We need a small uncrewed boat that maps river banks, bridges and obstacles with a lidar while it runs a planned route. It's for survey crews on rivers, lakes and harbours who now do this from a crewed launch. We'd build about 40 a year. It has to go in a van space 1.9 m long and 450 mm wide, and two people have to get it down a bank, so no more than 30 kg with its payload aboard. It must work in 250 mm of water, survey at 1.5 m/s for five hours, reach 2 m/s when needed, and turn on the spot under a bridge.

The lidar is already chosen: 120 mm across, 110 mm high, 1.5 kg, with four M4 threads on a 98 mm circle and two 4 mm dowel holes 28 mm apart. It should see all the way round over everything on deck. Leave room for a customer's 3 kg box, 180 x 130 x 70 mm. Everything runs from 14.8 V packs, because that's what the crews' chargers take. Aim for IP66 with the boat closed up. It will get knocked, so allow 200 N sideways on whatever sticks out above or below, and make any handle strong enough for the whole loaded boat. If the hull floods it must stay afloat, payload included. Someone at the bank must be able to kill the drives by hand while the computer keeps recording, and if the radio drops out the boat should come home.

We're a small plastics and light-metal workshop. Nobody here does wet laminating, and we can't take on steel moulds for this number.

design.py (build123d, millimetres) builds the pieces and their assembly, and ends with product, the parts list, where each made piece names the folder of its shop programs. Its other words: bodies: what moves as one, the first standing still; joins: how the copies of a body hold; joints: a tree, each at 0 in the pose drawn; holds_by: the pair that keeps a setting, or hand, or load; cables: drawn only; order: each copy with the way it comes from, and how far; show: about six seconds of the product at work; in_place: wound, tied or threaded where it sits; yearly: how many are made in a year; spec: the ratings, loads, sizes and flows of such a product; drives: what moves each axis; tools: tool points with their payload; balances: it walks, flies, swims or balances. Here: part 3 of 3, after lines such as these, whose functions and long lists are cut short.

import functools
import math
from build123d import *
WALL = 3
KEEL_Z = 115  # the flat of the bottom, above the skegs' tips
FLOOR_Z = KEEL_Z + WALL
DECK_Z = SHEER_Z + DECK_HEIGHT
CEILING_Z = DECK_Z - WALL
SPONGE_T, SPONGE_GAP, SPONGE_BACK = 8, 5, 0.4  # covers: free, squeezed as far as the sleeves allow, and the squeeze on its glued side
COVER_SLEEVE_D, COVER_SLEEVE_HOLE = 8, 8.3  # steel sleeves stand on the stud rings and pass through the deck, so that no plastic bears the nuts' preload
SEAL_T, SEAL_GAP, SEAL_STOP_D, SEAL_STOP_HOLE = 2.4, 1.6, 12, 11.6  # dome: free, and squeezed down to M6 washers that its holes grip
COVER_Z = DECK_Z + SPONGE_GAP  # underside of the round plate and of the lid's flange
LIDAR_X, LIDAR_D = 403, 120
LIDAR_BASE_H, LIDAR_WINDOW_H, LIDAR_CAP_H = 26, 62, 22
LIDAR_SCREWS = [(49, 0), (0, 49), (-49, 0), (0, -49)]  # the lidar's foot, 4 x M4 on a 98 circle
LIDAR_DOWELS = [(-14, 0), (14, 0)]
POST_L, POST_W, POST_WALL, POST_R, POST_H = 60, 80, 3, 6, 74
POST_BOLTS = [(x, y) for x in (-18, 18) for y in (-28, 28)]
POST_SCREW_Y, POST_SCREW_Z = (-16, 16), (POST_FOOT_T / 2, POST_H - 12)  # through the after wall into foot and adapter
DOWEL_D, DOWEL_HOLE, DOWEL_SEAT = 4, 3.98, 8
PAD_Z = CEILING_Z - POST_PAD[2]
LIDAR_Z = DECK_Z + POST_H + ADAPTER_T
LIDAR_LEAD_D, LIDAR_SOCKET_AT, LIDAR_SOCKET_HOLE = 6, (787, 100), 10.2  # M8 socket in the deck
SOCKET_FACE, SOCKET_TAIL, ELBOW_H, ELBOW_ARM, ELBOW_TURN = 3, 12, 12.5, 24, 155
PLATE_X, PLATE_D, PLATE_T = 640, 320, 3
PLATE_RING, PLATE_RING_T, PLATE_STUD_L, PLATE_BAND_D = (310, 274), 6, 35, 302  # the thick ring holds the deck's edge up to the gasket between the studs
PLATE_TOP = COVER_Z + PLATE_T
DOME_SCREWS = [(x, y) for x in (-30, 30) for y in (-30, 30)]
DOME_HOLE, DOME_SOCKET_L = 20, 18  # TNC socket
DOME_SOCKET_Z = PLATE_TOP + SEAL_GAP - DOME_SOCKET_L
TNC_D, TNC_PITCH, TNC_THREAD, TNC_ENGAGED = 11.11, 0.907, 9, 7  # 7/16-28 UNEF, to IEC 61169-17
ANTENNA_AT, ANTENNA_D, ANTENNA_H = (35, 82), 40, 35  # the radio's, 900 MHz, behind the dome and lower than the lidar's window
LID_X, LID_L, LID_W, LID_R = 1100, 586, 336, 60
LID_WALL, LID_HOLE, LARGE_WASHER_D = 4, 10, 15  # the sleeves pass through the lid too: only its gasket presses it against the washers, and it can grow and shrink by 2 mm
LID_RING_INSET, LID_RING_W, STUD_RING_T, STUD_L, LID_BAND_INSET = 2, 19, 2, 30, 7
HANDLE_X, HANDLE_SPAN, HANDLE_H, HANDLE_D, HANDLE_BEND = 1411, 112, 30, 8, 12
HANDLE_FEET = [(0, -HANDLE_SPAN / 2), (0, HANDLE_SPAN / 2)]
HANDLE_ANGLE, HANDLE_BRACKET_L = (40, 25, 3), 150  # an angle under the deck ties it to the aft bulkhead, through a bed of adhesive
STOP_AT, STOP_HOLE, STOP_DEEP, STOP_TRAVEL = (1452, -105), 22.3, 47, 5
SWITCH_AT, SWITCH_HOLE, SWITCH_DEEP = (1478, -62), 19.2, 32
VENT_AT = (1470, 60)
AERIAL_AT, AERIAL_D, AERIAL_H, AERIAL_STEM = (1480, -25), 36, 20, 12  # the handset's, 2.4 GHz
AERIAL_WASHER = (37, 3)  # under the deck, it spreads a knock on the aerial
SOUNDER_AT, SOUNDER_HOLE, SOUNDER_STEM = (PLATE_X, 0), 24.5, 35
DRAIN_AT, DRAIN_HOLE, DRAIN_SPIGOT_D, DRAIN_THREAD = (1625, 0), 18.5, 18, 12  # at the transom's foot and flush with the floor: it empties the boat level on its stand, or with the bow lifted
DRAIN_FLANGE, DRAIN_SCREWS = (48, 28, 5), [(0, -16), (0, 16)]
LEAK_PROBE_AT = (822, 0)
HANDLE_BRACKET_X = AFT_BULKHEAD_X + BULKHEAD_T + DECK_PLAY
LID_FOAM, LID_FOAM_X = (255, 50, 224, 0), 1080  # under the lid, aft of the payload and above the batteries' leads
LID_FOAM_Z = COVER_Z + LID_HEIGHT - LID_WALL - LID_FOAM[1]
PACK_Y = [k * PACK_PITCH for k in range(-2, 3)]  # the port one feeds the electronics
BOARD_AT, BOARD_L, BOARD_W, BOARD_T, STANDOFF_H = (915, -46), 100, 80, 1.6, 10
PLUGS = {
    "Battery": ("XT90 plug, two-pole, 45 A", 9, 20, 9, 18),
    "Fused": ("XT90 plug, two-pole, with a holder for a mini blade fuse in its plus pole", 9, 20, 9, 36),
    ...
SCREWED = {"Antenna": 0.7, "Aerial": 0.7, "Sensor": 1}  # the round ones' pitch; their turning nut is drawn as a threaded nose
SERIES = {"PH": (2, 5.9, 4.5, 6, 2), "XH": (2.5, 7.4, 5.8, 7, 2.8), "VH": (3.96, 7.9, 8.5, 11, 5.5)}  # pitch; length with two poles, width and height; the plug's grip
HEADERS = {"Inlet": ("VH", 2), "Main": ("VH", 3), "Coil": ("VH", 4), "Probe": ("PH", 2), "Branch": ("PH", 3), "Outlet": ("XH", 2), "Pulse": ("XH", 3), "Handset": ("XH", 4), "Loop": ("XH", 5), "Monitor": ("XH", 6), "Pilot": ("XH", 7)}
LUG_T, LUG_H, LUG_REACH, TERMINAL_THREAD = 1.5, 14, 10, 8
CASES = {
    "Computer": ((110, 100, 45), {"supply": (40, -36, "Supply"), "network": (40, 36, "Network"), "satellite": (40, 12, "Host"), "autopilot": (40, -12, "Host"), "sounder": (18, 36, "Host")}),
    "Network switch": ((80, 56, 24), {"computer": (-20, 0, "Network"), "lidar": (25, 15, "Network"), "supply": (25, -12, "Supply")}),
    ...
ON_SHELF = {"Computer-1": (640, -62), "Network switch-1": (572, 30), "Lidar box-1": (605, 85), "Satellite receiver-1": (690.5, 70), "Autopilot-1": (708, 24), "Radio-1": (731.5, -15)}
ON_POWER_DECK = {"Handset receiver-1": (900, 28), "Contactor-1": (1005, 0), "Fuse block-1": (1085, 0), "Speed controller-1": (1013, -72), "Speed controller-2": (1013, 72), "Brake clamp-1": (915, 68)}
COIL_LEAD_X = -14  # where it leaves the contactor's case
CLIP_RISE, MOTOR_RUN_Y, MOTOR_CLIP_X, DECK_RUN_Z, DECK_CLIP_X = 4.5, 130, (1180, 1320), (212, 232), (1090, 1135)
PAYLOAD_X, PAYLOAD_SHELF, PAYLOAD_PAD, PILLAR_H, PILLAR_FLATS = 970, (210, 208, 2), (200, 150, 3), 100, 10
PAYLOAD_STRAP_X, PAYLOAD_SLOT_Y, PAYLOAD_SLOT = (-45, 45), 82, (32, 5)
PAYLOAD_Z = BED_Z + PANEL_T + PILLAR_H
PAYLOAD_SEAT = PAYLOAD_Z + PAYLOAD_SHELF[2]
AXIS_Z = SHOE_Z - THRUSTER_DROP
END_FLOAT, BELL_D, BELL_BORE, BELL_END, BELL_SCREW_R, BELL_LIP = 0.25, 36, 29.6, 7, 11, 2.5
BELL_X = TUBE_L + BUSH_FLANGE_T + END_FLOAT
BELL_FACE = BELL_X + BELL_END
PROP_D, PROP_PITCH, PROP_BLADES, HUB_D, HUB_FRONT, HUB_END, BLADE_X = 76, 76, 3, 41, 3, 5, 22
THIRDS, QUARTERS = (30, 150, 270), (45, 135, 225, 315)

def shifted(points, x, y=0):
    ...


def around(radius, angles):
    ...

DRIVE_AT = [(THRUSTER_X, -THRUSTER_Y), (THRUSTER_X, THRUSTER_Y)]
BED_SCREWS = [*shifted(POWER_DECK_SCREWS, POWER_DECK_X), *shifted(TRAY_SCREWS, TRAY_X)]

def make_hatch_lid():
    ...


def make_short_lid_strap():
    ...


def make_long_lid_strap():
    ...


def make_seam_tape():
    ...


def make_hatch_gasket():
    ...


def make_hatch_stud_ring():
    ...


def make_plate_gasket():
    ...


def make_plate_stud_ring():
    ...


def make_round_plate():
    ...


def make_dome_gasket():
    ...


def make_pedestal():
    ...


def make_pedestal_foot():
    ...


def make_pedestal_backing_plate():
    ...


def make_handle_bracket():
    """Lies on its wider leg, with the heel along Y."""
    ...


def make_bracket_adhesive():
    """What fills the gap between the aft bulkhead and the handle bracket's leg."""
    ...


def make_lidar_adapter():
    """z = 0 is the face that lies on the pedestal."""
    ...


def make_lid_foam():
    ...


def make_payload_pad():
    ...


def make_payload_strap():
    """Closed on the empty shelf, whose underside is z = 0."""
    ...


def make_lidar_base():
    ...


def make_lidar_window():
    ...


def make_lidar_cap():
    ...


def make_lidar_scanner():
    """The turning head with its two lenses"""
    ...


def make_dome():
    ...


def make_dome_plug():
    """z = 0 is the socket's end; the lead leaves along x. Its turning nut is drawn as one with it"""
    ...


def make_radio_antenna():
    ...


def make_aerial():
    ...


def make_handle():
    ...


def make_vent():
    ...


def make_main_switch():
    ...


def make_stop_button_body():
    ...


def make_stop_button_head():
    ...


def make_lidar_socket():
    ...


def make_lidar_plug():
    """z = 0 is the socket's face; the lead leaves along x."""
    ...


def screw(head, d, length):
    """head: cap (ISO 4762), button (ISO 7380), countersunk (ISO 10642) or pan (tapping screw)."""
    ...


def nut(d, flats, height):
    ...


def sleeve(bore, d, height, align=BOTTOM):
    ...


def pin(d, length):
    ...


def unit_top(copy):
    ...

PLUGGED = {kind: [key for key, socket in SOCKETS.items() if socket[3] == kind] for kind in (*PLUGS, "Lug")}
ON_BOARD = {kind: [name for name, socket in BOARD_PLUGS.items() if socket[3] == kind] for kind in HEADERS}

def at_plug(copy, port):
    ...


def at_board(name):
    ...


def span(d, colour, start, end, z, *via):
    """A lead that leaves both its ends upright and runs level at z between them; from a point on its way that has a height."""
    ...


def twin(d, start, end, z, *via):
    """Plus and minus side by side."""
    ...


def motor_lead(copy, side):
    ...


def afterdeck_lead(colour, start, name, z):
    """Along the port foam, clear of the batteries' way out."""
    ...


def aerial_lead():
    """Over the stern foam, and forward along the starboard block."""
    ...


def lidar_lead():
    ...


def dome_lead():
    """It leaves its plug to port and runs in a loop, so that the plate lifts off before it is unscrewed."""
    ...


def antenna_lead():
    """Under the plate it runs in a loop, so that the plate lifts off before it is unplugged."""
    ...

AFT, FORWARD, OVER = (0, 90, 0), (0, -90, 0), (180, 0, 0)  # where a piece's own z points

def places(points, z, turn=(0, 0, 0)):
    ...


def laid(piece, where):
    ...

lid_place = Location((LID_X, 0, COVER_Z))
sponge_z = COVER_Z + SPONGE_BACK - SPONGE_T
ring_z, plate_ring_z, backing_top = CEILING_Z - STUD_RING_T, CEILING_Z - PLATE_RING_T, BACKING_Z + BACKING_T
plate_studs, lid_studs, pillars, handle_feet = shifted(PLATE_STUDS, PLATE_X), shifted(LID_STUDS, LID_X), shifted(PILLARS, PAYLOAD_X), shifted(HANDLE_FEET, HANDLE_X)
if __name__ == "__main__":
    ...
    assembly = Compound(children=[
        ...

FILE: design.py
        Location((PAYLOAD_X, 0, PAYLOAD_SEAT)) * make_payload_pad(),  # Payload pad-1
        *laid(make_payload_strap(), places([(PAYLOAD_X + x, 0) for x in PAYLOAD_STRAP_X], PAYLOAD_Z)),  # Payload strap

        Location((PLATE_X, 0, plate_ring_z)) * make_plate_stud_ring(),  # Plate stud ring-1
        *laid(pin(5, PLATE_STUD_L), places(plate_studs, plate_ring_z)),  # Plate stud
        Location((LID_X, 0, ring_z)) * make_hatch_stud_ring(),  # Hatch stud ring-1
        *laid(pin(5, STUD_L), places(lid_studs, ring_z)),  # Cover stud
        Location((LIDAR_X, 0, PAD_Z)) * make_pedestal_backing_plate(),  # Pedestal backing plate-1
        Location((LIDAR_X, 0, DECK_Z)) * make_pedestal(),  # Pedestal-1
        Location((LIDAR_X, 0, DECK_Z)) * make_pedestal_foot(),  # Pedestal foot-1
        *laid(screw("button", 5, 12), [Location((LIDAR_X + POST_L / 2, y, DECK_Z + z), AFT) for z in POST_SCREW_Z for y in POST_SCREW_Y]),  # Pedestal screw
        Location((LIDAR_X, 0, DECK_Z + POST_H)) * make_lidar_adapter(),  # Lidar adapter-1
        *laid(screw("cap", 5, 16), places(shifted(POST_BOLTS, LIDAR_X), PAD_Z, OVER)),  # Pedestal bolt
        *laid(pin(DOWEL_D, 12), places(shifted(LIDAR_DOWELS, LIDAR_X), LIDAR_Z - DOWEL_SEAT)),  # Dowel
        *laid(screw("countersunk", 4, 10), places(shifted(LIDAR_SCREWS, LIDAR_X), DECK_Z + POST_H, OVER)),  # Lidar screw
        Location((LIDAR_X, 0, LIDAR_Z)) * make_lidar_base(),  # Lidar base-1
        Location((LIDAR_X, 0, LIDAR_Z + LIDAR_BASE_H)) * make_lidar_window(),  # Lidar window-1
        Location((LIDAR_X, 0, LIDAR_Z + LIDAR_BASE_H + LIDAR_WINDOW_H)) * make_lidar_cap(),  # Lidar cap-1
        Location((LIDAR_X, 0, LIDAR_Z + LIDAR_BASE_H + 0.1)) * make_lidar_scanner(),  # Lidar scanner-1
        Location((*LIDAR_SOCKET_AT, DECK_Z)) * make_lidar_socket(),  # Lidar socket-1
        Location((*LIDAR_SOCKET_AT, CEILING_Z), OVER) * nut(10, 12, 2.5),  # Socket nut-1
        Location((*LIDAR_SOCKET_AT, DECK_Z + SOCKET_FACE), (0, 0, ELBOW_TURN)) * make_lidar_plug(),  # Lidar plug-1
        Location((*STOP_AT, DECK_Z)) * make_stop_button_body(),  # Stop button body-1
        Location((*STOP_AT, DECK_Z)) * make_stop_button_head(),  # Stop button head-1
        Location((*STOP_AT, CEILING_Z), OVER) * nut(22, 26, 6),  # Stop button nut-1

        Location((*SWITCH_AT, DECK_Z)) * make_main_switch(),  # Main switch-1
        Location((*SWITCH_AT, CEILING_Z), OVER) * nut(19, 22, 3),  # Switch nut-1
        Location((*VENT_AT, DECK_Z)) * make_vent(),  # Vent-1
        Location((*AERIAL_AT, DECK_Z)) * make_aerial(),  # Aerial-1
        Location((*AERIAL_AT, CEILING_Z), OVER) * sleeve(13, *AERIAL_WASHER),  # Aerial washer-1
        Location((HANDLE_BRACKET_X, 0, CEILING_Z), OVER) * make_handle_bracket(),  # Handle bracket-1
        Location((HANDLE_BRACKET_X, 0, CEILING_Z)) * make_bracket_adhesive(),  # Bracket adhesive-1
        *laid(sleeve(5.3, LARGE_WASHER_D, 1), places(handle_feet, DECK_Z)),  # Handle washer
        Location((HANDLE_X, 0, DECK_Z + 1)) * make_handle(),  # Handle-1
        *laid(screw("cap", 5, 16), places(handle_feet, CEILING_Z - HANDLE_ANGLE[2], OVER)),  # Handle screw
        *laid(nut(12, 18, 5), [Location((*VENT_AT, CEILING_Z), OVER), *places(shifted([ANTENNA_AT], PLATE_X), COVER_Z, OVER), Location((*AERIAL_AT, CEILING_Z - AERIAL_WASHER[1]), OVER)]),  # Locknut

        *laid(sleeve(5.3, COVER_SLEEVE_D, WALL + SPONGE_GAP), places(plate_studs, CEILING_Z)),  # Plate sleeve
        *laid(sleeve(5.3, COVER_SLEEVE_D, WALL + SPONGE_GAP + LID_WALL), places(lid_studs, CEILING_Z)),  # Hatch sleeve
        Location((PLATE_X, 0, sponge_z)) * make_plate_gasket(),  # Plate gasket-1
        Location((PLATE_X, 0, COVER_Z)) * make_round_plate(),  # Round plate-1
        Location((PLATE_X, 0, PLATE_TOP + SEAL_GAP - SEAL_T)) * make_dome_gasket(),  # Dome gasket-1
        *laid(sleeve(6.4, SEAL_STOP_D, SEAL_GAP), places(shifted(DOME_SCREWS, PLATE_X), PLATE_TOP)),  # Gasket stop
        Location((PLATE_X, 0, PLATE_TOP + SEAL_GAP)) * make_dome(),  # Dome-1
        *laid(screw("button", 4, 12), places(shifted(DOME_SCREWS, PLATE_X), COVER_Z, OVER)),  # Dome screw
        Location((PLATE_X, 0, DOME_SOCKET_Z), (0, 0, -90)) * make_dome_plug(),  # Dome plug-1
        Location((PLATE_X + ANTENNA_AT[0], ANTENNA_AT[1], PLATE_TOP)) * make_radio_antenna(),  # Radio antenna-1
        Location((LID_X, 0, sponge_z)) * make_hatch_gasket(),  # Hatch gasket-1
        lid_place * make_hatch_lid(),  # Hatch lid-1
        Location((LID_FOAM_X, 0, LID_FOAM_Z)) * make_lid_foam(),  # Lid foam-1
        *laid(sleeve(5.3, 10, 1), places(plate_studs, PLATE_TOP)),  # Plate washer
        *laid(sleeve(5.3, LARGE_WASHER_D, 1), places(lid_studs, COVER_Z + LID_WALL)),  # Hatch washer
        *laid(nut(5, 8, 6.2), [*places(plate_studs, PLATE_TOP + 1), *places(lid_studs, COVER_Z + LID_WALL + 1)]),  # Cover nut
        Location((LID_X, 0, DECK_Z)) * make_seam_tape(),  # Seam tape-1
        lid_place * make_short_lid_strap(),  # Short lid strap-1
        lid_place * make_long_lid_strap(),  # Long lid strap-1
    ])


def copies(name, first, last=None):
    """Copies first to last of a piece, or 1 to first."""
    return [f"{name}-{k}" for k in (range(first, last + 1) if last else range(1, first + 1))]


def share(name, drive, count):
    return copies(name, (drive - 1) * count + 1, drive * count)


def put(names, way, travel):
    return {"put": [names] if isinstance(names, str) else names, "from": way, "travel": travel}


def made(folder, material, finish, **more):
    return {"folder": folder, "material": material, "finish": finish, **more}


def bought(name, finish, material, grams, *threads, **more):
    return {"bought": name, "finish": finish, "material": material, "grams": grams, **({"threads": list(threads)} if threads else {}), **more}


def stainless(name):
    return {"bought": name, "material": "stainless steel 316", "finish": "stainless steel"}


def thread(male, d, pitch, z0, z1, at=(0, 0)):
    return {"male": male, "d": d, "pitch": pitch, "from": [*at, z0], "to": [*at, z1]}


ABOVE, BELOW, AHEAD, ASTERN = [0, 0, 1], [0, 0, -1], [-1, 0, 0], [1, 0, 0]
PROPELLERS = {1: "Port propeller-1", 2: "Starboard propeller-1"}
YELLOW, YELLOW_PAINT = "#f5a80f plastic", "#f5a80f paint"
SHEET = "aluminium 5052-H32"
LIDAR = "lidar LSLiDAR C32, 32 channels, 905 nm, 9 to 36 V 12 W, IP67, with its own scanner motor and encoder"
MOTOR = "flooded brushless outrunner motor kit 2924, 300 KV, potted stator, 14.8 V 350 W, 17 A rated, 28 A peak"
STOP = "sealed emergency stop switch, IP67, red mushroom head, latching, 1 NC, 24 V 3 A"
MOUNT = "rubber buffer mount 15 x 15 M4, two studs 10 mm"
SOCKET = "circular connector M8 A, 8 pins, panel, front mount, IP67, 30 V, 1.5 A"
SOUNDER = "through-hull echo sounder 200 kHz, 5 V 1 W, M24 x 1.5 stem with nut"
DRAIN = "flush garboard drain, oval flange with two holes, M12 x 1.5 plug with O-ring"
ADHESIVE = "elastic polyurethane structural adhesive, marine grade, from the cartridge"
LARGE_WASHER = "large washer ISO7093 M5, 15 x 1"
SWITCH = "latching push switch 19 mm, IP67, 24 V 10 A, with nut"


def rotor(k):
    return [f"Motor bell-{k}", f"Shaft-{k}", f"Thrust washer-{k}", f"Shaft clip-{k}", PROPELLERS[k], f"Tail cone-{k}", *share("Propeller screw", k, 3)]


def drive_steps(k):
    return [
        {"group": f"bell {k}", "steps": [{"put": [f"Motor bell-{k}"]}, put(f"Shaft-{k}", ASTERN, 60)]},
        {"group": f"motor {k}", "steps": [{"put": [f"Motor base-{k}"]}, put(f"Motor stator-{k}", ASTERN, 30), put(f"Bush-{k}", AHEAD, 15), put(f"Bush-{k + 2}", ASTERN, 15), put(f"@bell {k}", ASTERN, 55),
                                          put(f"Thrust washer-{k}", AHEAD, 10), put(f"Shaft clip-{k}", BELOW, 12)]},
        {"group": f"thruster {k}", "steps": [{"put": [f"Thruster body-{k}"]}, put(share("Foot insert", k, 4), ABOVE, 10), put(f"@motor {k}", ASTERN, 20), put(f"Nose cone-{k}", AHEAD, 10), put(share("Pod screw", k, 4), AHEAD, 65),
                                             put(PROPELLERS[k], ASTERN, 40), put(f"Tail cone-{k}", ASTERN, 10), put(share("Propeller screw", k, 3), ASTERN, 45), put(f"Nozzle-{k}", ASTERN, 95), put(share("Nozzle screw", k, 4), AHEAD, 25)]},
        {"group": f"drive {k}", "steps": [{"put": [f"Thruster plate-{k}"]}, put(share("Thruster stud", k, 6), BELOW, 35), put(f"@thruster {k}", BELOW, 20), put(share("Foot screw", k, 4), ABOVE, 15),
                                          put(f"Skeg-{k}", BELOW, 20), put(share("Skeg screw", k, 4), BELOW, 20), put(share("Hull sleeve", k, 6), ABOVE, 30), put(f"Thruster gasket-{k}", ABOVE, 30)]},
        put(f"@drive {k}", BELOW, 35), put(share("Thruster nut", k, 6), ABOVE, 20), put(f"Gland-{k}", ABOVE, 20),
    ]


def plugs_of(units):
    return [f"{kind} plug-{k + 1}" for kind in PLUGS for k, key in enumerate(PLUGGED[kind]) if key[0] in units]


def board_copies(part):
    return [name for kind, sockets in ON_BOARD.items() for name in copies(f"{kind} {part}", len(sockets))]


def terminals(case):
    """The threads in a cased unit's top."""
    (_, _, top), ports = CASES[case]
    sizes = {"Lug": (5, 0.8, TERMINAL_THREAD), **{kind: (PLUGS[kind][1], pitch, PLUGS[kind][3] + 0.5) for kind, pitch in SCREWED.items()}}
    return [thread(False, *sizes[kind][:2], top, top - sizes[kind][2], (x, y)) for x, y, kind in ports.values() if kind in sizes]


def bought_plug(kind):
    sold, length, width, depth, grip = PLUGS[kind]
    threads = [thread(True, length, SCREWED[kind], 0, -depth)] if kind in SCREWED else []
    return bought(sold, "#e8c21a plastic" if sold.startswith("XT") else "dark grey plastic", "PA6", round(length * width * (depth + grip) / 400, 1), *threads)


SHELF_SCREWS, POWER_SCREWS = 2 * len(ON_SHELF), 2 * len(ON_SHELF) + 2 * len(ON_POWER_DECK)
BULKHEADS = ["Bow bulkhead-1", "Pedestal frame-1", "Mid bulkhead-1", "Aft bulkhead-1"]

product = {
    "name": "Uncrewed lidar survey boat",
    "yearly": 40,
    "balances": True,  # it floats; ashore it rests on its two skegs and its forefoot
    "pieces": {  # "foam" is rigid closed-cell polyurethane of 40 kg/m3 in the buoyancy blocks, and EPDM sponge in gaskets and pads
        "Hull": made("hull", "ASA", YELLOW),
        "Deck": made("deck", "ASA", YELLOW),
        "Hatch lid": made("hatch_lid", "ASA", YELLOW),
        "Stem doubler": made("stem_doubler", "ASA", YELLOW),
        "Bow bulkhead": made("bow_bulkhead", "ABS", "light grey plastic"),
        "Pedestal frame": made("pedestal_frame", "ABS", "light grey plastic"),
        "Mid bulkhead": made("mid_bulkhead", "ABS", "light grey plastic"),
        "Aft bulkhead": made("aft_bulkhead", "ABS", "light grey plastic"),
        "Front floor": made("front_floor", "ABS", "light grey plastic"),
        "Rear floor": made("rear_floor", "ABS", "light grey plastic"),
        "Stringer": made("stringer", "ABS", "light grey plastic"),
        "Girder": made("girder", "ABS", "light grey plastic"),
        "Bow foam": made("bow_foam", "foam", "#d8e4ee foam"),
        "Fore foam": made("fore_foam", "foam", "#d8e4ee foam"),
        "Side foam": made("side_foam", "foam", "#d8e4ee foam"),
        "Stern foam": made("stern_foam", "foam", "#d8e4ee foam"),
        "Lid foam": made("lid_foam", "foam", "#d8e4ee foam"),
        "Thruster body": made("thruster_body", "PA12", "black plastic"),
        "Nose cone": made("nose_cone", "PA12", "black plastic"),
        "Tail cone": made("tail_cone", "PA12", "black plastic"),
        "Nozzle": made("nozzle", "PA12", "black plastic"),
        "Port propeller": made("port_propeller", "PA12", "dark grey plastic"),
        "Starboard propeller": made("starboard_propeller", "PA12", "dark grey plastic"),
        "Motor base": made("motor_base", "aluminium 6061-T6", "black anodised aluminium"),
        "Bush": made("bush", "phenolic laminate", "brown plastic"),
        "Shaft": made("shaft", "stainless steel 316", "stainless steel"),
        "Skeg": made("skeg", "PA12", "black plastic"),
        "Thruster plate": made("thruster_plate", SHEET, "black anodised aluminium"),
        "Thruster gasket": made("thruster_gasket", "foam", "black foam"),
        "Backing riser": made("backing_riser", "ABS", "light grey plastic"),
        "Thruster backing plate": made("thruster_backing_plate", SHEET, "aluminium"),
        "Battery tray": made("battery_tray", SHEET, "aluminium"),
        "Tray pad": made("tray_pad", "foam", "black foam"),
        "End pad": made("end_pad", "foam", "black foam"),
        "Pack spacer": made("pack_spacer", "foam", "black foam"),
        "Power deck": made("power_deck", SHEET, "aluminium"),
        "Payload shelf": made("payload_shelf", SHEET, "aluminium"),
        "Payload pad": made("payload_pad", "foam", "black foam"),
        "Electronics shelf": made("electronics_shelf", SHEET, "aluminium"),
        "Control board": made("control_board", "FR4", "green"),
        "Plate stud ring": made("plate_stud_ring", SHEET, "aluminium"),
        "Hatch stud ring": made("hatch_stud_ring", SHEET, "aluminium"),
        "Pedestal backing plate": made("pedestal_backing_plate", SHEET, "aluminium"),
        "Handle bracket": made("handle_bracket", "aluminium 6063-T6", "aluminium"),
        "Pedestal foot": made("pedestal_foot", "aluminium 6061-T6", "aluminium"),
        "Pedestal": made("pedestal", "aluminium 6063-T6", YELLOW_PAINT),
        "Lidar adapter": made("lidar_adapter", "aluminium 6061-T6", YELLOW_PAINT),
        "Round plate": made("round_plate", SHEET, YELLOW_PAINT),
        "Plate gasket": made("plate_gasket", "foam", "black foam"),
        "Hatch gasket": made("hatch_gasket", "foam", "black foam"),
        "Dome gasket": made("dome_gasket", "foam", "black foam"),

        "Lidar base": bought(LIDAR, "#c9cbce paint", "aluminium", 640, *(thread(False, 4, 0.7, 0, 9, at) for at in LIDAR_SCREWS)),
        "Lidar window": bought(LIDAR, "#14284b plastic", "PC", 90),
        "Lidar cap": bought(LIDAR, "#c9cbce paint", "aluminium", 220),
        "Lidar scanner": bought(LIDAR, "black plastic", "aluminium", 550),
        "Dome": bought("satellite positioning antenna, 127 mm radome, TNC socket, 5 V 0.3 W", "white plastic", "ASA", 420, *(thread(False, 4, 0.7, 0, 10, at) for at in DOME_SCREWS),
                       thread(True, TNC_D, TNC_PITCH, TNC_THREAD - DOME_SOCKET_L, -DOME_SOCKET_L)),
        "Dome plug": bought("TNC cable plug, angled, 50 ohm, crimped", "nickel", "brass", 18, thread(False, TNC_D, TNC_PITCH, TNC_ENGAGED, 0)),
        "Radio antenna": bought("low screw-mount antenna 900 MHz, IP67, brass M12 x 1.5 stem, with its 50 ohm lead", "black plastic", "ABS", 60, thread(True, 12, 1.5, 0, -AERIAL_STEM)),
        "Aerial": bought("low screw-mount antenna 2.4 GHz for plastic decks, IP67, brass M12 x 1.5 stem, with its 50 ohm lead", "black plastic", "ABS", 40, thread(True, 12, 1.5, 0, -AERIAL_STEM)),
        "Aerial washer": bought("large washer ISO7093 M12, 37 x 3", "stainless steel", "stainless steel 316", 22),
        "Handle": bought("stainless bow handle, 8 mm bar, 112 centres, tapped M5", "stainless steel", "stainless steel 316", 60, *(thread(False, 5, 0.8, 0, 12, at) for at in HANDLE_FEET)),
        "Motor stator": bought(MOTOR, "dark green plastic", "copper", 75),
        "Motor bell": bought(MOTOR, "stainless steel", "stainless steel", 85, *({"male": False, "d": 3, "pitch": 0.5, "from": [BELL_FACE, y, z], "to": [BELL_X, y, z]} for y, z in around(BELL_SCREW_R, THIRDS))),
        "Battery": bought("lithium-ion battery pack 4S 14.8 V 16 Ah in a hard case, with XT90 socket, webbing handle, protection board, thermistor and 30 A fuse", "#2456a8 plastic", "ABS", 1300),
        "Payload strap": bought("hook-and-loop webbing strap 25 mm", "black fabric", "fabric", 14, flexible=True),
        "Battery strap": bought("hook-and-loop webbing strap 25 mm", "black fabric", "fabric", 14, flexible=True),
        "Computer": bought("fanless computer, 9 to 20 V 15 W, aluminium case", "dark grey paint", "aluminium", 560),
        "Network switch": bought("Ethernet switch, 9 to 30 V 2 W", "#2b3f66 paint", "aluminium", 120),
        "Lidar box": bought("lidar interface box, 9 to 36 V, with PPS and NMEA input", "#c9cbce paint", "aluminium", 130, *terminals("Lidar box")),
        "Satellite receiver": bought("RTK satellite receiver with two serial ports and PPS, USB 5 V 1 W", "#b02a22 paint", "aluminium", 60, *terminals("Satellite receiver")),
        "Autopilot": bought("autopilot with gyroscopes, accelerometers and compass, 5 V 1.5 W", "#e8731a plastic", "ABS", 70),
        "Radio": bought("telemetry radio modem 900 MHz, 5 V 1 W", "dark grey paint", "aluminium", 35, *terminals("Radio")),
        "Handset receiver": bought("remote control receiver 2.4 GHz with fail-safe, 5 V 0.3 W", "black plastic", "ABS", 15, *terminals("Handset receiver")),
        "Contactor": bought("sealed DC contactor, normally open, 100 A, coil 9 to 36 V 4 W on a lead", "black plastic", "PBT-GF30 V0", 190, *terminals("Contactor")),
        "Fuse block": bought("battery combiner and fuse block, 32 V 100 A: four inlets with ideal diode and 30 A fuse, three 35 A outlet fuses, surge clamp, return bus, and a 3.3 V monitor of each inlet's volts and the current",
                             "dark grey plastic", "PBT-GF30 V0", 245, *terminals("Fuse block")),
        "Speed controller": bought("sensorless reversing brushless speed controller, 7 to 26 V 30 A, aluminium case", "#2456a8 paint", "aluminium", 55),
        "Brake clamp": bought("shunt regulator (brake clamp), switches at 19 V onto its own 1 ohm resistor, 600 W peak, 25 W continuous, with thermal fuse, finned aluminium case", "black anodised aluminium", "aluminium", 110),
        "Feed fuse": bought("mini blade fuse 7.5 A, 32 V", "brown plastic", "PA6", 0.6),
        **{f"{kind} plug": bought_plug(kind) for kind in PLUGS},
        **{f"{kind} {part}": bought(f"JST {series} {sold}, {poles} poles", "white plastic", "PA6", round(SERIES[series][0] * poles / 15, 1)) for kind, (series, poles) in HEADERS.items() for part, sold in (("header", "upright board socket"), ("plug", "cable plug"))},
        "Cable lug": bought("right-angle ring terminal M5, for 10 mm2, insulated barrel", "tin", "copper", 5),
        "Pillar": bought("aluminium hexagon pillar, 10 across flats, 100 long, tapped M4 at both ends", "aluminium", "aluminium", 22, thread(False, 4, 0.7, 0, 12), thread(False, 4, 0.7, PILLAR_H, PILLAR_H - 12)),
        "Hull sleeve": bought("stainless spacer sleeve M6 x 10, outside 10", "stainless steel", "stainless steel 316", 3.7),
        "Plate sleeve": bought("stainless spacer sleeve M5 x 8, outside 8", "stainless steel", "stainless steel 316", 1.8),
        "Hatch sleeve": bought("stainless spacer sleeve M5 x 12, outside 8", "stainless steel", "stainless steel 316", 2.7),
        "Hatch washer": bought(LARGE_WASHER, "stainless steel", "stainless steel 316", 1.2),
        "Handle washer": bought(LARGE_WASHER, "stainless steel", "stainless steel 316", 1.2),
        "Drain washer": bought("large washer ISO7093 M4, 12 x 1", "stainless steel", "stainless steel 316", 0.8),
        "Echo sounder": bought(SOUNDER, "black plastic", "PA6", 150, thread(True, 24, 1.5, 0, -SOUNDER_STEM)),
        "Sounder nut": bought(SOUNDER, "black plastic", "PA6", 8, thread(False, 24, 1.5, 0, 8)),
        "Drain flange": bought(DRAIN, "black plastic", "PA6", 6, thread(False, DRAIN_THREAD, 1.5, DRAIN_FLANGE[2], -WALL)),
        "Drain plug": bought(DRAIN, "black plastic", "PA6", 2, thread(True, DRAIN_THREAD, 1.5, 0, -DRAIN_FLANGE[2] - WALL)),
        "Leak probe": bought("bilge water probe, two electrodes, 5 V", "#2456a8 plastic", "ABS", 6),
        "Stop button body": bought(STOP, "black plastic", "PA6", 31, thread(True, 22, 1.5, -0.5, -13)),
        "Stop button head": bought(STOP, "red plastic", "PA6", 14),
        "Stop button nut": bought(STOP, "grey plastic", "PA6", 4, thread(False, 22, 1.5, 0, 6)),
        "Main switch": bought(SWITCH, "stainless steel", "stainless steel 316", 22, thread(True, 19, 1, 0, -14)),
        "Switch nut": bought(SWITCH, "stainless steel", "stainless steel 316", 3, thread(False, 19, 1, 0, 3)),
        "Vent": bought("membrane vent M12 x 1.5, IP68", "black plastic", "PA6", 3, thread(True, 12, 1.5, 0, -10)),
        "Gland": {"bought": "GLAND M12"},
        "Locknut": bought("gland locknut M12 x 1.5, nylon", "black plastic", "PA6", 1, thread(False, 12, 1.5, 0, 5)),
        "Lidar socket": bought(SOCKET, "nickel", "brass", 6, thread(True, 10, 0.75, 0, -SOCKET_TAIL), thread(False, 8, 1, SOCKET_FACE, SOCKET_FACE - 7)),
        "Socket nut": bought(SOCKET, "nickel", "brass", 1, thread(False, 10, 0.75, 0, 2.5)),
        "Lidar plug": bought("circular cable plug M8 A, 8 pins, angled, overmoulded, IP67", "black plastic", "PA6", 6, thread(True, 8, 1, 0, -6)),  # its turning ring is drawn as one with it
        "Cable clip": bought("adhesive cable clip 16 x 16, for leads of 4 to 6 mm", "white plastic", "PA6", 0.6),
        "Shelf grommet": bought("push-in rubber grommet for a 20 mm hole, 20 x 16, 3 mm panel", "black rubber", "rubber", 1.4, flexible=True),
        "Mount plate": bought(MOUNT, "zinc steel", "zinc steel", 2.9, thread(True, 4, 0.7, 0, -10)),
        "Mount rubber": bought(MOUNT, "black rubber", "rubber", 2.4, flexible=True),
        "Standoff": bought("brass board pillar M3, 10 high, with a 6 mm stud", "brass", "brass", 2, thread(True, 3, 0.5, 0, -6), thread(False, 3, 0.5, STANDOFF_H, STANDOFF_H - 6)),
        "Seam adhesive": bought(ADHESIVE, "white rubber", "rubber", 225),
        "Bracket adhesive": bought(ADHESIVE, "white rubber", "rubber", 12),
        "Seam tape": bought("waterproof adhesive tape 12 mm, white", "#f1ece8 plastic", "PVC", 12, flexible=True),
        "Short lid strap": bought("adhesive strapping tape 19 mm, red", "#e5533d plastic", "PVC", 3, flexible=True),
        "Long lid strap": bought("adhesive strapping tape 19 mm, red", "#e5533d plastic", "PVC", 5, flexible=True),
        "Frame insert": {"bought": "INSERT M4x8"},
        "Foot insert": {"bought": "INSERT M3x6"},
        "Thrust washer": stainless("ISO7089 M6"),
        "Gasket stop": stainless("ISO7089 M6"),
        "Shaft clip": stainless("DIN6799 5"),
        "Pod screw": stainless("ISO4762 M3x50"),
        "Propeller screw": stainless("ISO4762 M3x16"),
        "Nozzle screw": stainless("TAPPING 2.9x25"),
        "Foot screw": stainless("ISO10642 M3x12"),
        "Skeg screw": stainless("ISO7380 M4x12"),
        "Stringer screw": stainless("TAPPING 3.5x19"),
        "Thruster stud": stainless("STUD M6x30"),
        "Thruster nut": stainless("ISO7040 M6"),
        "Drain screw": stainless("ISO10642 M4x16"),
        "Drain nut": stainless("ISO10511 M4"),
        "Bed screw": stainless("ISO7380 M4x10"),
        "Shelf nut": stainless("ISO10511 M4"),
        "Unit screw": stainless("ISO7380 M3x6"),
        "Pillar screw": stainless("ISO7380 M4x10"),
        "Terminal screw": stainless("ISO7380 M5x8"),
        "Plate stud": stainless("STUD M5x35"),
        "Cover stud": stainless("STUD M5x30"),
        "Plate washer": stainless("ISO7089 M5"),
        "Cover nut": stainless("ISO7040 M5"),
        "Pedestal bolt": stainless("ISO4762 M5x16"),
        "Pedestal screw": stainless("ISO7380 M5x12"),
        "Handle screw": stainless("ISO4762 M5x16"),
        "Dowel": stainless("ISO2338 4x12"),
        "Lidar screw": stainless("ISO10642 M4x10"),
        "Dome screw": stainless("ISO7380 M4x12"),
    },
    "bodies": {"hull": [], "port rotor": rotor(1), "starboard rotor": rotor(2), "scanner": ["Lidar scanner-1"], "stop head": ["Stop button head-1"]},
    # Frames, risers and the stem doubler are bonded with methacrylate, which also fills the room that the thinner bow leaves round the doubler; the lap of hull and deck, metal on plastic, the foam and what must be tight, the glands too, with elastic polyurethane.
    # The adhesive that fills the gap of 1 to 2 mm round each frame is left out
    "joins": [
        *([name, "Hull-1", "glue"] for name in ("Seam adhesive-1", "Stem doubler-1", *BULKHEADS, "Front floor-1", "Rear floor-1", *copies("Stringer", 2), *copies("Girder", 2), *copies("Backing riser", 2), "Leak probe-1", "Echo sounder-1", "Drain flange-1")),
        *([name, "Deck-1", "glue"] for name in ("Seam adhesive-1", *BULKHEADS, "Plate stud ring-1", "Hatch stud ring-1", "Pedestal backing plate-1", "Handle bracket-1", "Pedestal-1", *copies("Plate sleeve", 4), *copies("Hatch sleeve", 8))),
        *(["Thruster backing plate-1", name, "glue"] for name in copies("Backing riser", 2)), *(["Bracket adhesive-1", name, "glue"] for name in ("Handle bracket-1", "Aft bulkhead-1")),
        *([name, frame, "glue"] for name in copies("Girder", 2) for frame in (*BULKHEADS[:3], "Front floor-1", "Rear floor-1")),
        *(["Pedestal backing plate-1", name, "glue"] for name in BULKHEADS[:2]),
        *([name, "Side foam-2" if k in (1, 3, 8, 9) else "Side foam-1", "glue"] for k, name in enumerate(copies("Cable clip", 10))),
        ["Pedestal foot-1", "Pedestal-1", "glue"], ["Shelf grommet-1", "Electronics shelf-1", "snap"], ["Feed fuse-1", "Fused plug-1", "press"],
        ["Bow foam-1", "Bow bulkhead-1", "glue"], ["Fore foam-1", "Bow bulkhead-1", "glue"], ["Fore foam-2", "Pedestal frame-1", "glue"], ["Stern foam-1", "Aft bulkhead-1", "glue"], ["Lid foam-1", "Hatch lid-1", "glue"],
        *([name, other, "glue"] for name in copies("Side foam", 2) for other in ("Mid bulkhead-1", "Hatch stud ring-1")),
        *([f"Frame insert-{k + 1}", f"Stringer-{1 if y < 0 else 2}", "press"] for k, (_, y) in enumerate(BED_SCREWS)),  # all inserts are knurled and melted in
        *([name, "Front floor-1" if k < 2 else "Rear floor-1", "press"] for k, name in enumerate(copies("Frame insert", 9, 12))),
        *([name, f"Thruster body-{k}", "press"] for k in (1, 2) for name in share("Foot insert", k, 4)),
        *([name, f"Thruster plate-{k}", "press"] for k in (1, 2) for name in share("Thruster stud", k, 6)),  # all studs are clinched in by a flush, ribbed head
        *([f"Bush-{k + end}", f"Motor base-{k}", "press"] for k in (1, 2) for end in (0, 2)),
        *([f"Motor stator-{k}", f"Motor base-{k}", "glue"] for k in (1, 2)),  # retaining compound
        *([f"Shaft-{k}", f"Motor bell-{k}", "press"] for k in (1, 2)),
        *([name, "Plate stud ring-1", "press"] for name in copies("Plate stud", 4)), *([name, "Hatch stud ring-1", "press"] for name in copies("Cover stud", 8)),
        *([name, "Lidar adapter-1", "press"] for name in copies("Dowel", 2)),
        *([f"{kind} plug-{k + 1}", key[0], "press"] for kind in PLUGS if kind not in SCREWED for k, key in enumerate(PLUGGED[kind])),  # each plug is held by its latch or contacts and comes out by hand
        *([name, socket, "press"] for name, socket in zip(board_copies("plug"), board_copies("header"))), *([name, "Control board-1", "solder"] for name in board_copies("header")),
        ["Payload pad-1", "Payload shelf-1", "glue"], *([name, "Payload shelf-1", "tie"] for name in copies("Payload strap", 2)), *([name, "Battery tray-1", "glue"] for name in copies("End pad", 2)),
        ["Tray pad-1", "Battery tray-1", "glue"], *([f"Pack spacer-{k}", f"Battery-{k}", "glue"] for k in range(1, 5)),
        *([name, held, "tie"] for name in copies("Battery strap", 2) for held in ("Battery tray-1", "Battery-1", "Battery-5")),  # closed by hook and loop, they press all five packs onto the pad
        ["Plate gasket-1", "Round plate-1", "glue"], ["Hatch gasket-1", "Hatch lid-1", "glue"],
        *([name, "Hatch lid-1", "glue"] for name in ("Seam tape-1", "Short lid strap-1", "Long lid strap-1")),
    ],
    "joints": [
        *({"name": f"{side} propeller", "type": "hinge", "on": "hull", "moves": f"{side} rotor", "at": [x + BLADE_X, y, AXIS_Z], "axis": [1, 0, 0]} for side, (x, y) in zip(("port", "starboard"), DRIVE_AT)),
        {"name": "lidar scan", "type": "hinge", "on": "hull", "moves": "scanner", "at": [LIDAR_X, 0, LIDAR_Z + LIDAR_BASE_H + 25], "axis": [0, 0, 1]},
        {"name": "stop", "type": "slide", "on": "hull", "moves": "stop head", "at": [*STOP_AT, DECK_Z + 11], "axis": [0, 0, -1], "range": [0, STOP_TRAVEL], "holds_by": ["Stop button head-1", "Stop button body-1"]},
    ],
    # 300 KV gives 0.032 N m an ampere: 17 A rated and 28 A peak, direct to the propeller, at 3,800 rpm.
    "drives": [
        *({"joint": f"{side} propeller", "by": [f"Motor stator-{k}", f"Motor bell-{k}"], "rated": 0.54, "peak": 0.9, "speed": 22800} for k, side in ((1, "port"), (2, "starboard"))),
        {"joint": "lidar scan", "by": ["Lidar base-1", "Lidar scanner-1"], "rated": 0.02, "peak": 0.05, "speed": 7200},  # 20 turns a second; its torques are estimates
    ],
    "tools": [{"on": "Payload shelf-1", "at": [PAYLOAD_X, 0, PAYLOAD_SEAT + PAYLOAD_PAD[2]], "payload_kg": 3}],
    # Drive rail, 14.8 V 56 A peak: Battery-2 to -5, each through an ideal diode and a 30 A fuse, so that no pack charges another; the contactor; then a 35 A fuse, a 30 A speed controller and a three-core lead for each motor.
    # The diodes pass no braking current, so the brake clamp takes it, on a third 35 A outlet on the controllers' side of the contactor: both motors braking at 28 A give 520 W for 20 ms, and its 1 ohm holds the rail to 23 V, under the controllers' 26.
    # Electronics rail, 14.8 V 3 A: Battery-1, a 7.5 A blade fuse in its plug, and the main switch. On the board each branch has its own plug-in fuse: 2 A for the computer, and 1.25 A each for the lidar (its deck socket bears 1.5), the network switch,
    # the stop button with the contactor's coil, and the control supply, whose diode and capacitor carry it for 5 ms while another branch's fuse clears.
    # 5 V 1 A from the control supply's converter: autopilot, radio and handset receiver; from that 3.3 V for the microcontroller, all its signals and the leak probe. 5 V from the computer's USB: satellite receiver, dome and sounder.
    # The lidar's motor and encoder take power and data through its one lead and the deck socket from the lidar box. The thrusters are sensorless and have no brake.
    # The satellite receiver sends PPS and NMEA to lidar box and autopilot, so that scans, position and attitude bear one time.
    # The board reads the volts of all five packs, the drive current and the bilge, and reports them on a serial line to the autopilot, which warns by radio and turns for home. It won't arm while the drive packs differ by 0.5 V.
    # The stop button and the board's transistor lie in series with the contactor's coil: either cuts both drives. The transistor stays on while handset or autopilot answers.
    # The handset arms it, or the 900 MHz link through the autopilot; when both links are lost, the autopilot drives home.
    # The plugs of both antennas' leads pass through their holes and nuts; the motors' plugs unscrew from their leads. Signal and supply leads have all their cores in one sheath
    "cables": [
        *(cable for k in range(1, 5) for cable in twin(4, at_plug(f"Battery-{k + 1}", "out"), at_plug("Fuse block-1", k), 260)),
        *(span(6.5, "red", at_plug("Fuse block-1", way), at_plug("Contactor-1", way), 228) for way in ("in", "out")),
        *(cable for k, side in ((1, "port"), (2, "starboard")) for cable in (
            *twin(4, at_plug("Fuse block-1", side), at_plug(f"Speed controller-{k}", "supply"), 206),
            motor_lead(f"Speed controller-{k}", 2 * k - 3))),
        *twin(4, at_plug("Fuse block-1", "clamp"), at_plug("Brake clamp-1", "supply"), 220),
        span(3, "white", at_board("port"), at_plug("Speed controller-1", "signal"), 180, (995, -56)),
        span(3, "white", at_board("starboard"), at_plug("Speed controller-2", "signal"), 194, (975, 40)),
        *twin(2.5, at_plug("Battery-1", "out"), at_board("battery"), 270, (1135, PACK_Y[0]), (1105, -80, 222)),
        span(3, "green", at_board("monitor"), at_plug("Fuse block-1", "monitor"), 217, (935, -60)),
        span(3, "blue", at_board("coil"), (ON_POWER_DECK["Contactor-1"][0] + COIL_LEAD_X, *unit_top("Contactor-1")[1:]), 201, (975, -60)),
        afterdeck_lead("yellow", (*STOP_AT, DECK_Z - STOP_DEEP), "stop", DECK_RUN_Z[0]),
        afterdeck_lead("red", (*SWITCH_AT, DECK_Z - SWITCH_DEEP), "switch", DECK_RUN_Z[1]),
        span(3, "blue", (*LEAK_PROBE_AT, FLOOR_Z + 8), at_board("leak"), 182, (880, -40)),
        span(3, "white", at_plug("Handset receiver-1", "board"), at_board("receiver"), 192, (888, -30)),
        aerial_lead(),
        span(4, "red", at_board("computer"), at_plug("Computer-1", "supply"), 226, (850, -26), (815, -41, 250)),
        span(4, "red", at_board("lidar"), at_plug("Lidar box-1", "supply"), 234, (870, 10)),
        span(4, "red", at_board("network"), at_plug("Network switch-1", "supply"), 228, (885, 12), (682, 30)),
        span(4, "white", at_board("autopilot"), at_plug("Autopilot-1", "board"), 216),
        lidar_lead(),
        span(5, "black", (*LIDAR_SOCKET_AT, DECK_Z - SOCKET_TAIL), at_plug("Lidar box-1", "lidar"), 262),
        span(5, "blue", at_plug("Lidar box-1", "network"), at_plug("Network switch-1", "lidar"), 244),
        span(3, "yellow", at_plug("Satellite receiver-1", "lidar"), at_plug("Lidar box-1", "time"), 222),
        span(3, "yellow", at_plug("Satellite receiver-1", "autopilot"), at_plug("Autopilot-1", "satellite"), 212),
        span(5, "blue", at_plug("Network switch-1", "computer"), at_plug("Computer-1", "network"), 260),
        span(4, "green", at_plug("Satellite receiver-1", "computer"), at_plug("Computer-1", "satellite"), 260),
        span(4, "green", at_plug("Autopilot-1", "computer"), at_plug("Computer-1", "autopilot"), 268),
        span(3, "white", at_plug("Radio-1", "autopilot"), at_plug("Autopilot-1", "radio"), 219),
        span(4, "black", (*SOUNDER_AT, KEEL_Z + SOUNDER_STEM), at_plug("Computer-1", "sounder"), 266),
        dome_lead(),
        antenna_lead(),
    ],
    # No anaerobic threadlocker goes on or into the hull: it cracks ABS and ASA. The bed screws have a nylon patch (DIN 267-28) and go dry into the frames' inserts; the mounts' studs and the other screws in metal threads get a plastic-safe cyanoacrylate locker.
    # Lock nuts, tapping screws and terminal screws go on dry. The covers' nuts are tightened to 2 N m onto their sleeves, the drain's to 1 N m. Under water, stainless meets aluminium through jointing compound, and the sleeves are bedded in sealant.
    # Lidar, power deck, shelf and batteries go in after the deck is bonded, and come out the same way. The pedestal stays on for good: its bolts are shut in. The lidar is screwed to its adapter on the bench, and comes off with it by two screws.
    # The battery straps are laid through the tray before its pad goes in, and only closed at their step
    "order": [
        {"put": ["Hull-1"]},
        put("Stem doubler-1", ABOVE, 150), put(["Echo sounder-1", "Drain flange-1"], BELOW, 40), put([*copies("Drain screw", 2), "Drain plug-1"], BELOW, 25),
        put(["Sounder nut-1", *copies("Drain washer", 2)], ABOVE, 40), put(copies("Drain nut", 2), ABOVE, 15),
        put(copies("Backing riser", 2), ABOVE, 150), put("Thruster backing plate-1", ABOVE, 150), *drive_steps(1), *drive_steps(2),
        {"group": "ladder", "steps": [{"put": ["Mid bulkhead-1"]}, put(copies("Stringer", 2), ASTERN, 20), put(copies("Stringer screw", 2), AHEAD, 25), put("Aft bulkhead-1", ASTERN, 20), put(copies("Stringer screw", 3, 4), ASTERN, 25),
                                      put(copies("Girder", 2), BELOW, 50), put([*BULKHEADS[:2], "Front floor-1", "Rear floor-1"], ABOVE, 50), put(copies("Frame insert", 12), ABOVE, 15)]},
        put("@ladder", ABOVE, 150), put("Leak probe-1", ABOVE, 190),  # the aft bulkhead comes down along the backing plate's front edge
        put(["Bow foam-1", *copies("Fore foam", 2), *copies("Side foam", 2), "Stern foam-1"], ABOVE, 170),
        put(copies("Cable clip", 4), BELOW, 10), put(copies("Cable clip", 5, 8), [0, 1, 0], 10), put(copies("Cable clip", 9, 10), [0, -1, 0], 10),
        {"group": "plate ring", "steps": [{"put": ["Plate stud ring-1"]}, put(copies("Plate stud", 4), BELOW, 40)]},
        {"group": "hatch ring", "steps": [{"put": ["Hatch stud ring-1"]}, put(copies("Cover stud", 8), BELOW, 35)]},
        {"group": "post", "steps": [{"put": ["Pedestal-1"]}, put("Pedestal foot-1", BELOW, 20), put(copies("Pedestal screw", 2), ASTERN, 20)]},

        {"group": "deck", "steps": [{"put": ["Deck-1"]}, put("@plate ring", BELOW, 100), put("@hatch ring", BELOW, 90), put([*copies("Plate sleeve", 4), *copies("Hatch sleeve", 8)], ABOVE, 35),
                                    put(["Pedestal backing plate-1", "Handle bracket-1"], BELOW, 70), put("@post", ABOVE, 20),
                                    put(copies("Handle washer", 2), ABOVE, 10), put("Handle-1", ABOVE, 10), put([*copies("Pedestal bolt", 4), *copies("Handle screw", 2)], BELOW, 90),
                                    put(["Stop button body-1", "Stop button head-1"], ABOVE, 55), put(["Main switch-1", "Vent-1", "Aerial-1", "Lidar socket-1"], ABOVE, 40),
                                    put("Aerial washer-1", BELOW, 20), put(["Stop button nut-1", "Switch nut-1", "Locknut-1", "Locknut-3", "Socket nut-1"], BELOW, 55)]},
        {"put": ["Seam adhesive-1", "Bracket adhesive-1"], "in_place": "poured"}, put("@deck", ABOVE, 80),
        {"group": "lidar", "steps": [{"put": ["Lidar adapter-1"]}, put(copies("Dowel", 2), ABOVE, 15), put(["Lidar base-1", "Lidar window-1", "Lidar cap-1", "Lidar scanner-1"], ABOVE, 20), put(copies("Lidar screw", 4), BELOW, 40)]},
        put("@lidar", ABOVE, 30), put(copies("Pedestal screw", 3, 4), ASTERN, 45), put("Lidar plug-1", ABOVE, 15),
        {"group": "board", "steps": [{"put": ["Control board-1"]}, put(board_copies("header"), ABOVE, 10)]},
        {"group": "power", "steps": [{"put": ["Power deck-1"]}, put([*ON_POWER_DECK, *copies("Standoff", 4)], ABOVE, 20), put("@board", ABOVE, 20), put(copies("Unit screw", SHELF_SCREWS + 1, POWER_SCREWS + 4), ABOVE, 50),
                                     put(copies("Cable lug", 4), ABOVE, 10), put(copies("Terminal screw", 4), ABOVE, 20), put(copies("Pillar", 4), ABOVE, 20), put(copies("Pillar screw", 4), BELOW, 15)]},
        put("@power", ABOVE, 190), put("Battery tray-1", ABOVE, 190), put(copies("Bed screw", 8), ABOVE, 50), put("Tray pad-1", ABOVE, 50), put(copies("End pad", 2), ABOVE, 30),
        *(put([f"Mount plate-{k}", f"Mount rubber-{k}", f"Mount plate-{k + 4}"], ABOVE, 160) for k in range(1, 5)),
        {"group": "shelf", "steps": [{"put": ["Electronics shelf-1"]}, put("Shelf grommet-1", ABOVE, 10), put(list(ON_SHELF), ABOVE, 20), put(copies("Unit screw", SHELF_SCREWS), ABOVE, 50)]},
        put("@shelf", ABOVE, 160), put(copies("Shelf nut", 4), ABOVE, 50), put([*plugs_of({**ON_SHELF, **ON_POWER_DECK}), *board_copies("plug")], ABOVE, 20),
        {"group": "payload", "steps": [{"put": ["Payload shelf-1"]}, put("Payload pad-1", ABOVE, 10), {"put": copies("Payload strap", 2), "in_place": "threaded"}]},
        put("@payload", ABOVE, 80), put(copies("Pillar screw", 5, 8), ABOVE, 20),
        {"group": "plate", "steps": [{"put": ["Round plate-1"]}, put("Plate gasket-1", BELOW, 10), put(["Dome gasket-1", "Radio antenna-1"], ABOVE, 15), put(copies("Gasket stop", 4), ABOVE, 10),
                                     put("Locknut-2", BELOW, 15), put("Dome-1", ABOVE, 25), put(copies("Dome screw", 4), BELOW, 20), put("Dome plug-1", BELOW, 15)]},
        put("@plate", ABOVE, 45),
        *({"group": f"pack {k}", "steps": [{"put": [f"Battery-{k}"]}, put(f"Pack spacer-{k}", [0, 1, 0], 10)]} for k in range(1, 5)),
        *(put(f"@pack {k}", ABOVE, 180) for k in range(1, 5)), put("Battery-5", ABOVE, 180), {"put": copies("Battery strap", 2), "in_place": "threaded"}, put(plugs_of(copies("Battery", 5)), ABOVE, 20), put("Feed fuse-1", AHEAD, 15),
        {"group": "lid", "steps": [{"put": ["Hatch lid-1"]}, put("Hatch gasket-1", BELOW, 10), put("Lid foam-1", BELOW, 35)]},
        put("@lid", ABOVE, 35), put([*copies("Plate washer", 4), *copies("Hatch washer", 8)], ABOVE, 25), put(copies("Cover nut", 12), ABOVE, 25), put("Seam tape-1", ABOVE, 35), put(["Short lid strap-1", "Long lid strap-1"], ABOVE, 35),
    ],
    "show": [
        {"move": {"lidar scan": 720}, "seconds": 1},
        {"move": {"lidar scan": 2160, "port propeller": 1440, "starboard propeller": -1440}, "seconds": 2, "steady": True},
        {"move": {"lidar scan": 2880, "port propeller": 2160, "starboard propeller": -720}, "seconds": 1, "steady": True},
        {"move": {"lidar scan": 3960, "port propeller": 3240, "starboard propeller": -1800}, "seconds": 1.5, "steady": True},
        {"move": {"lidar scan": 4680, "port propeller": 2880, "starboard propeller": -1440}, "seconds": 1},
        {"move": {"lidar scan": 5040, "stop": STOP_TRAVEL}, "seconds": 0.5},
    ],
    "spec": {
        "size": [1700, 400, None],
        "grams": 23000,
        "volts": 14.8,
        "ip": 66,  # the aim, with both covers bolted down
        "loads": [*({"on": name, "newtons": 55, "way": AHEAD} for name in PROPELLERS.values()),  # thrust, then a knock in handling or on the bottom
                  *({"on": name, "newtons": 200, "way": [0, 1, 0]} for name in ("Lidar cap-1", "Skeg-1", "Nozzle-1")), {"on": "Lidar cap-1", "newtons": 200, "way": ASTERN},
                  {"on": "Handle-1", "newtons": 260, "way": ABOVE}],  # the whole boat with its payload
    },
}
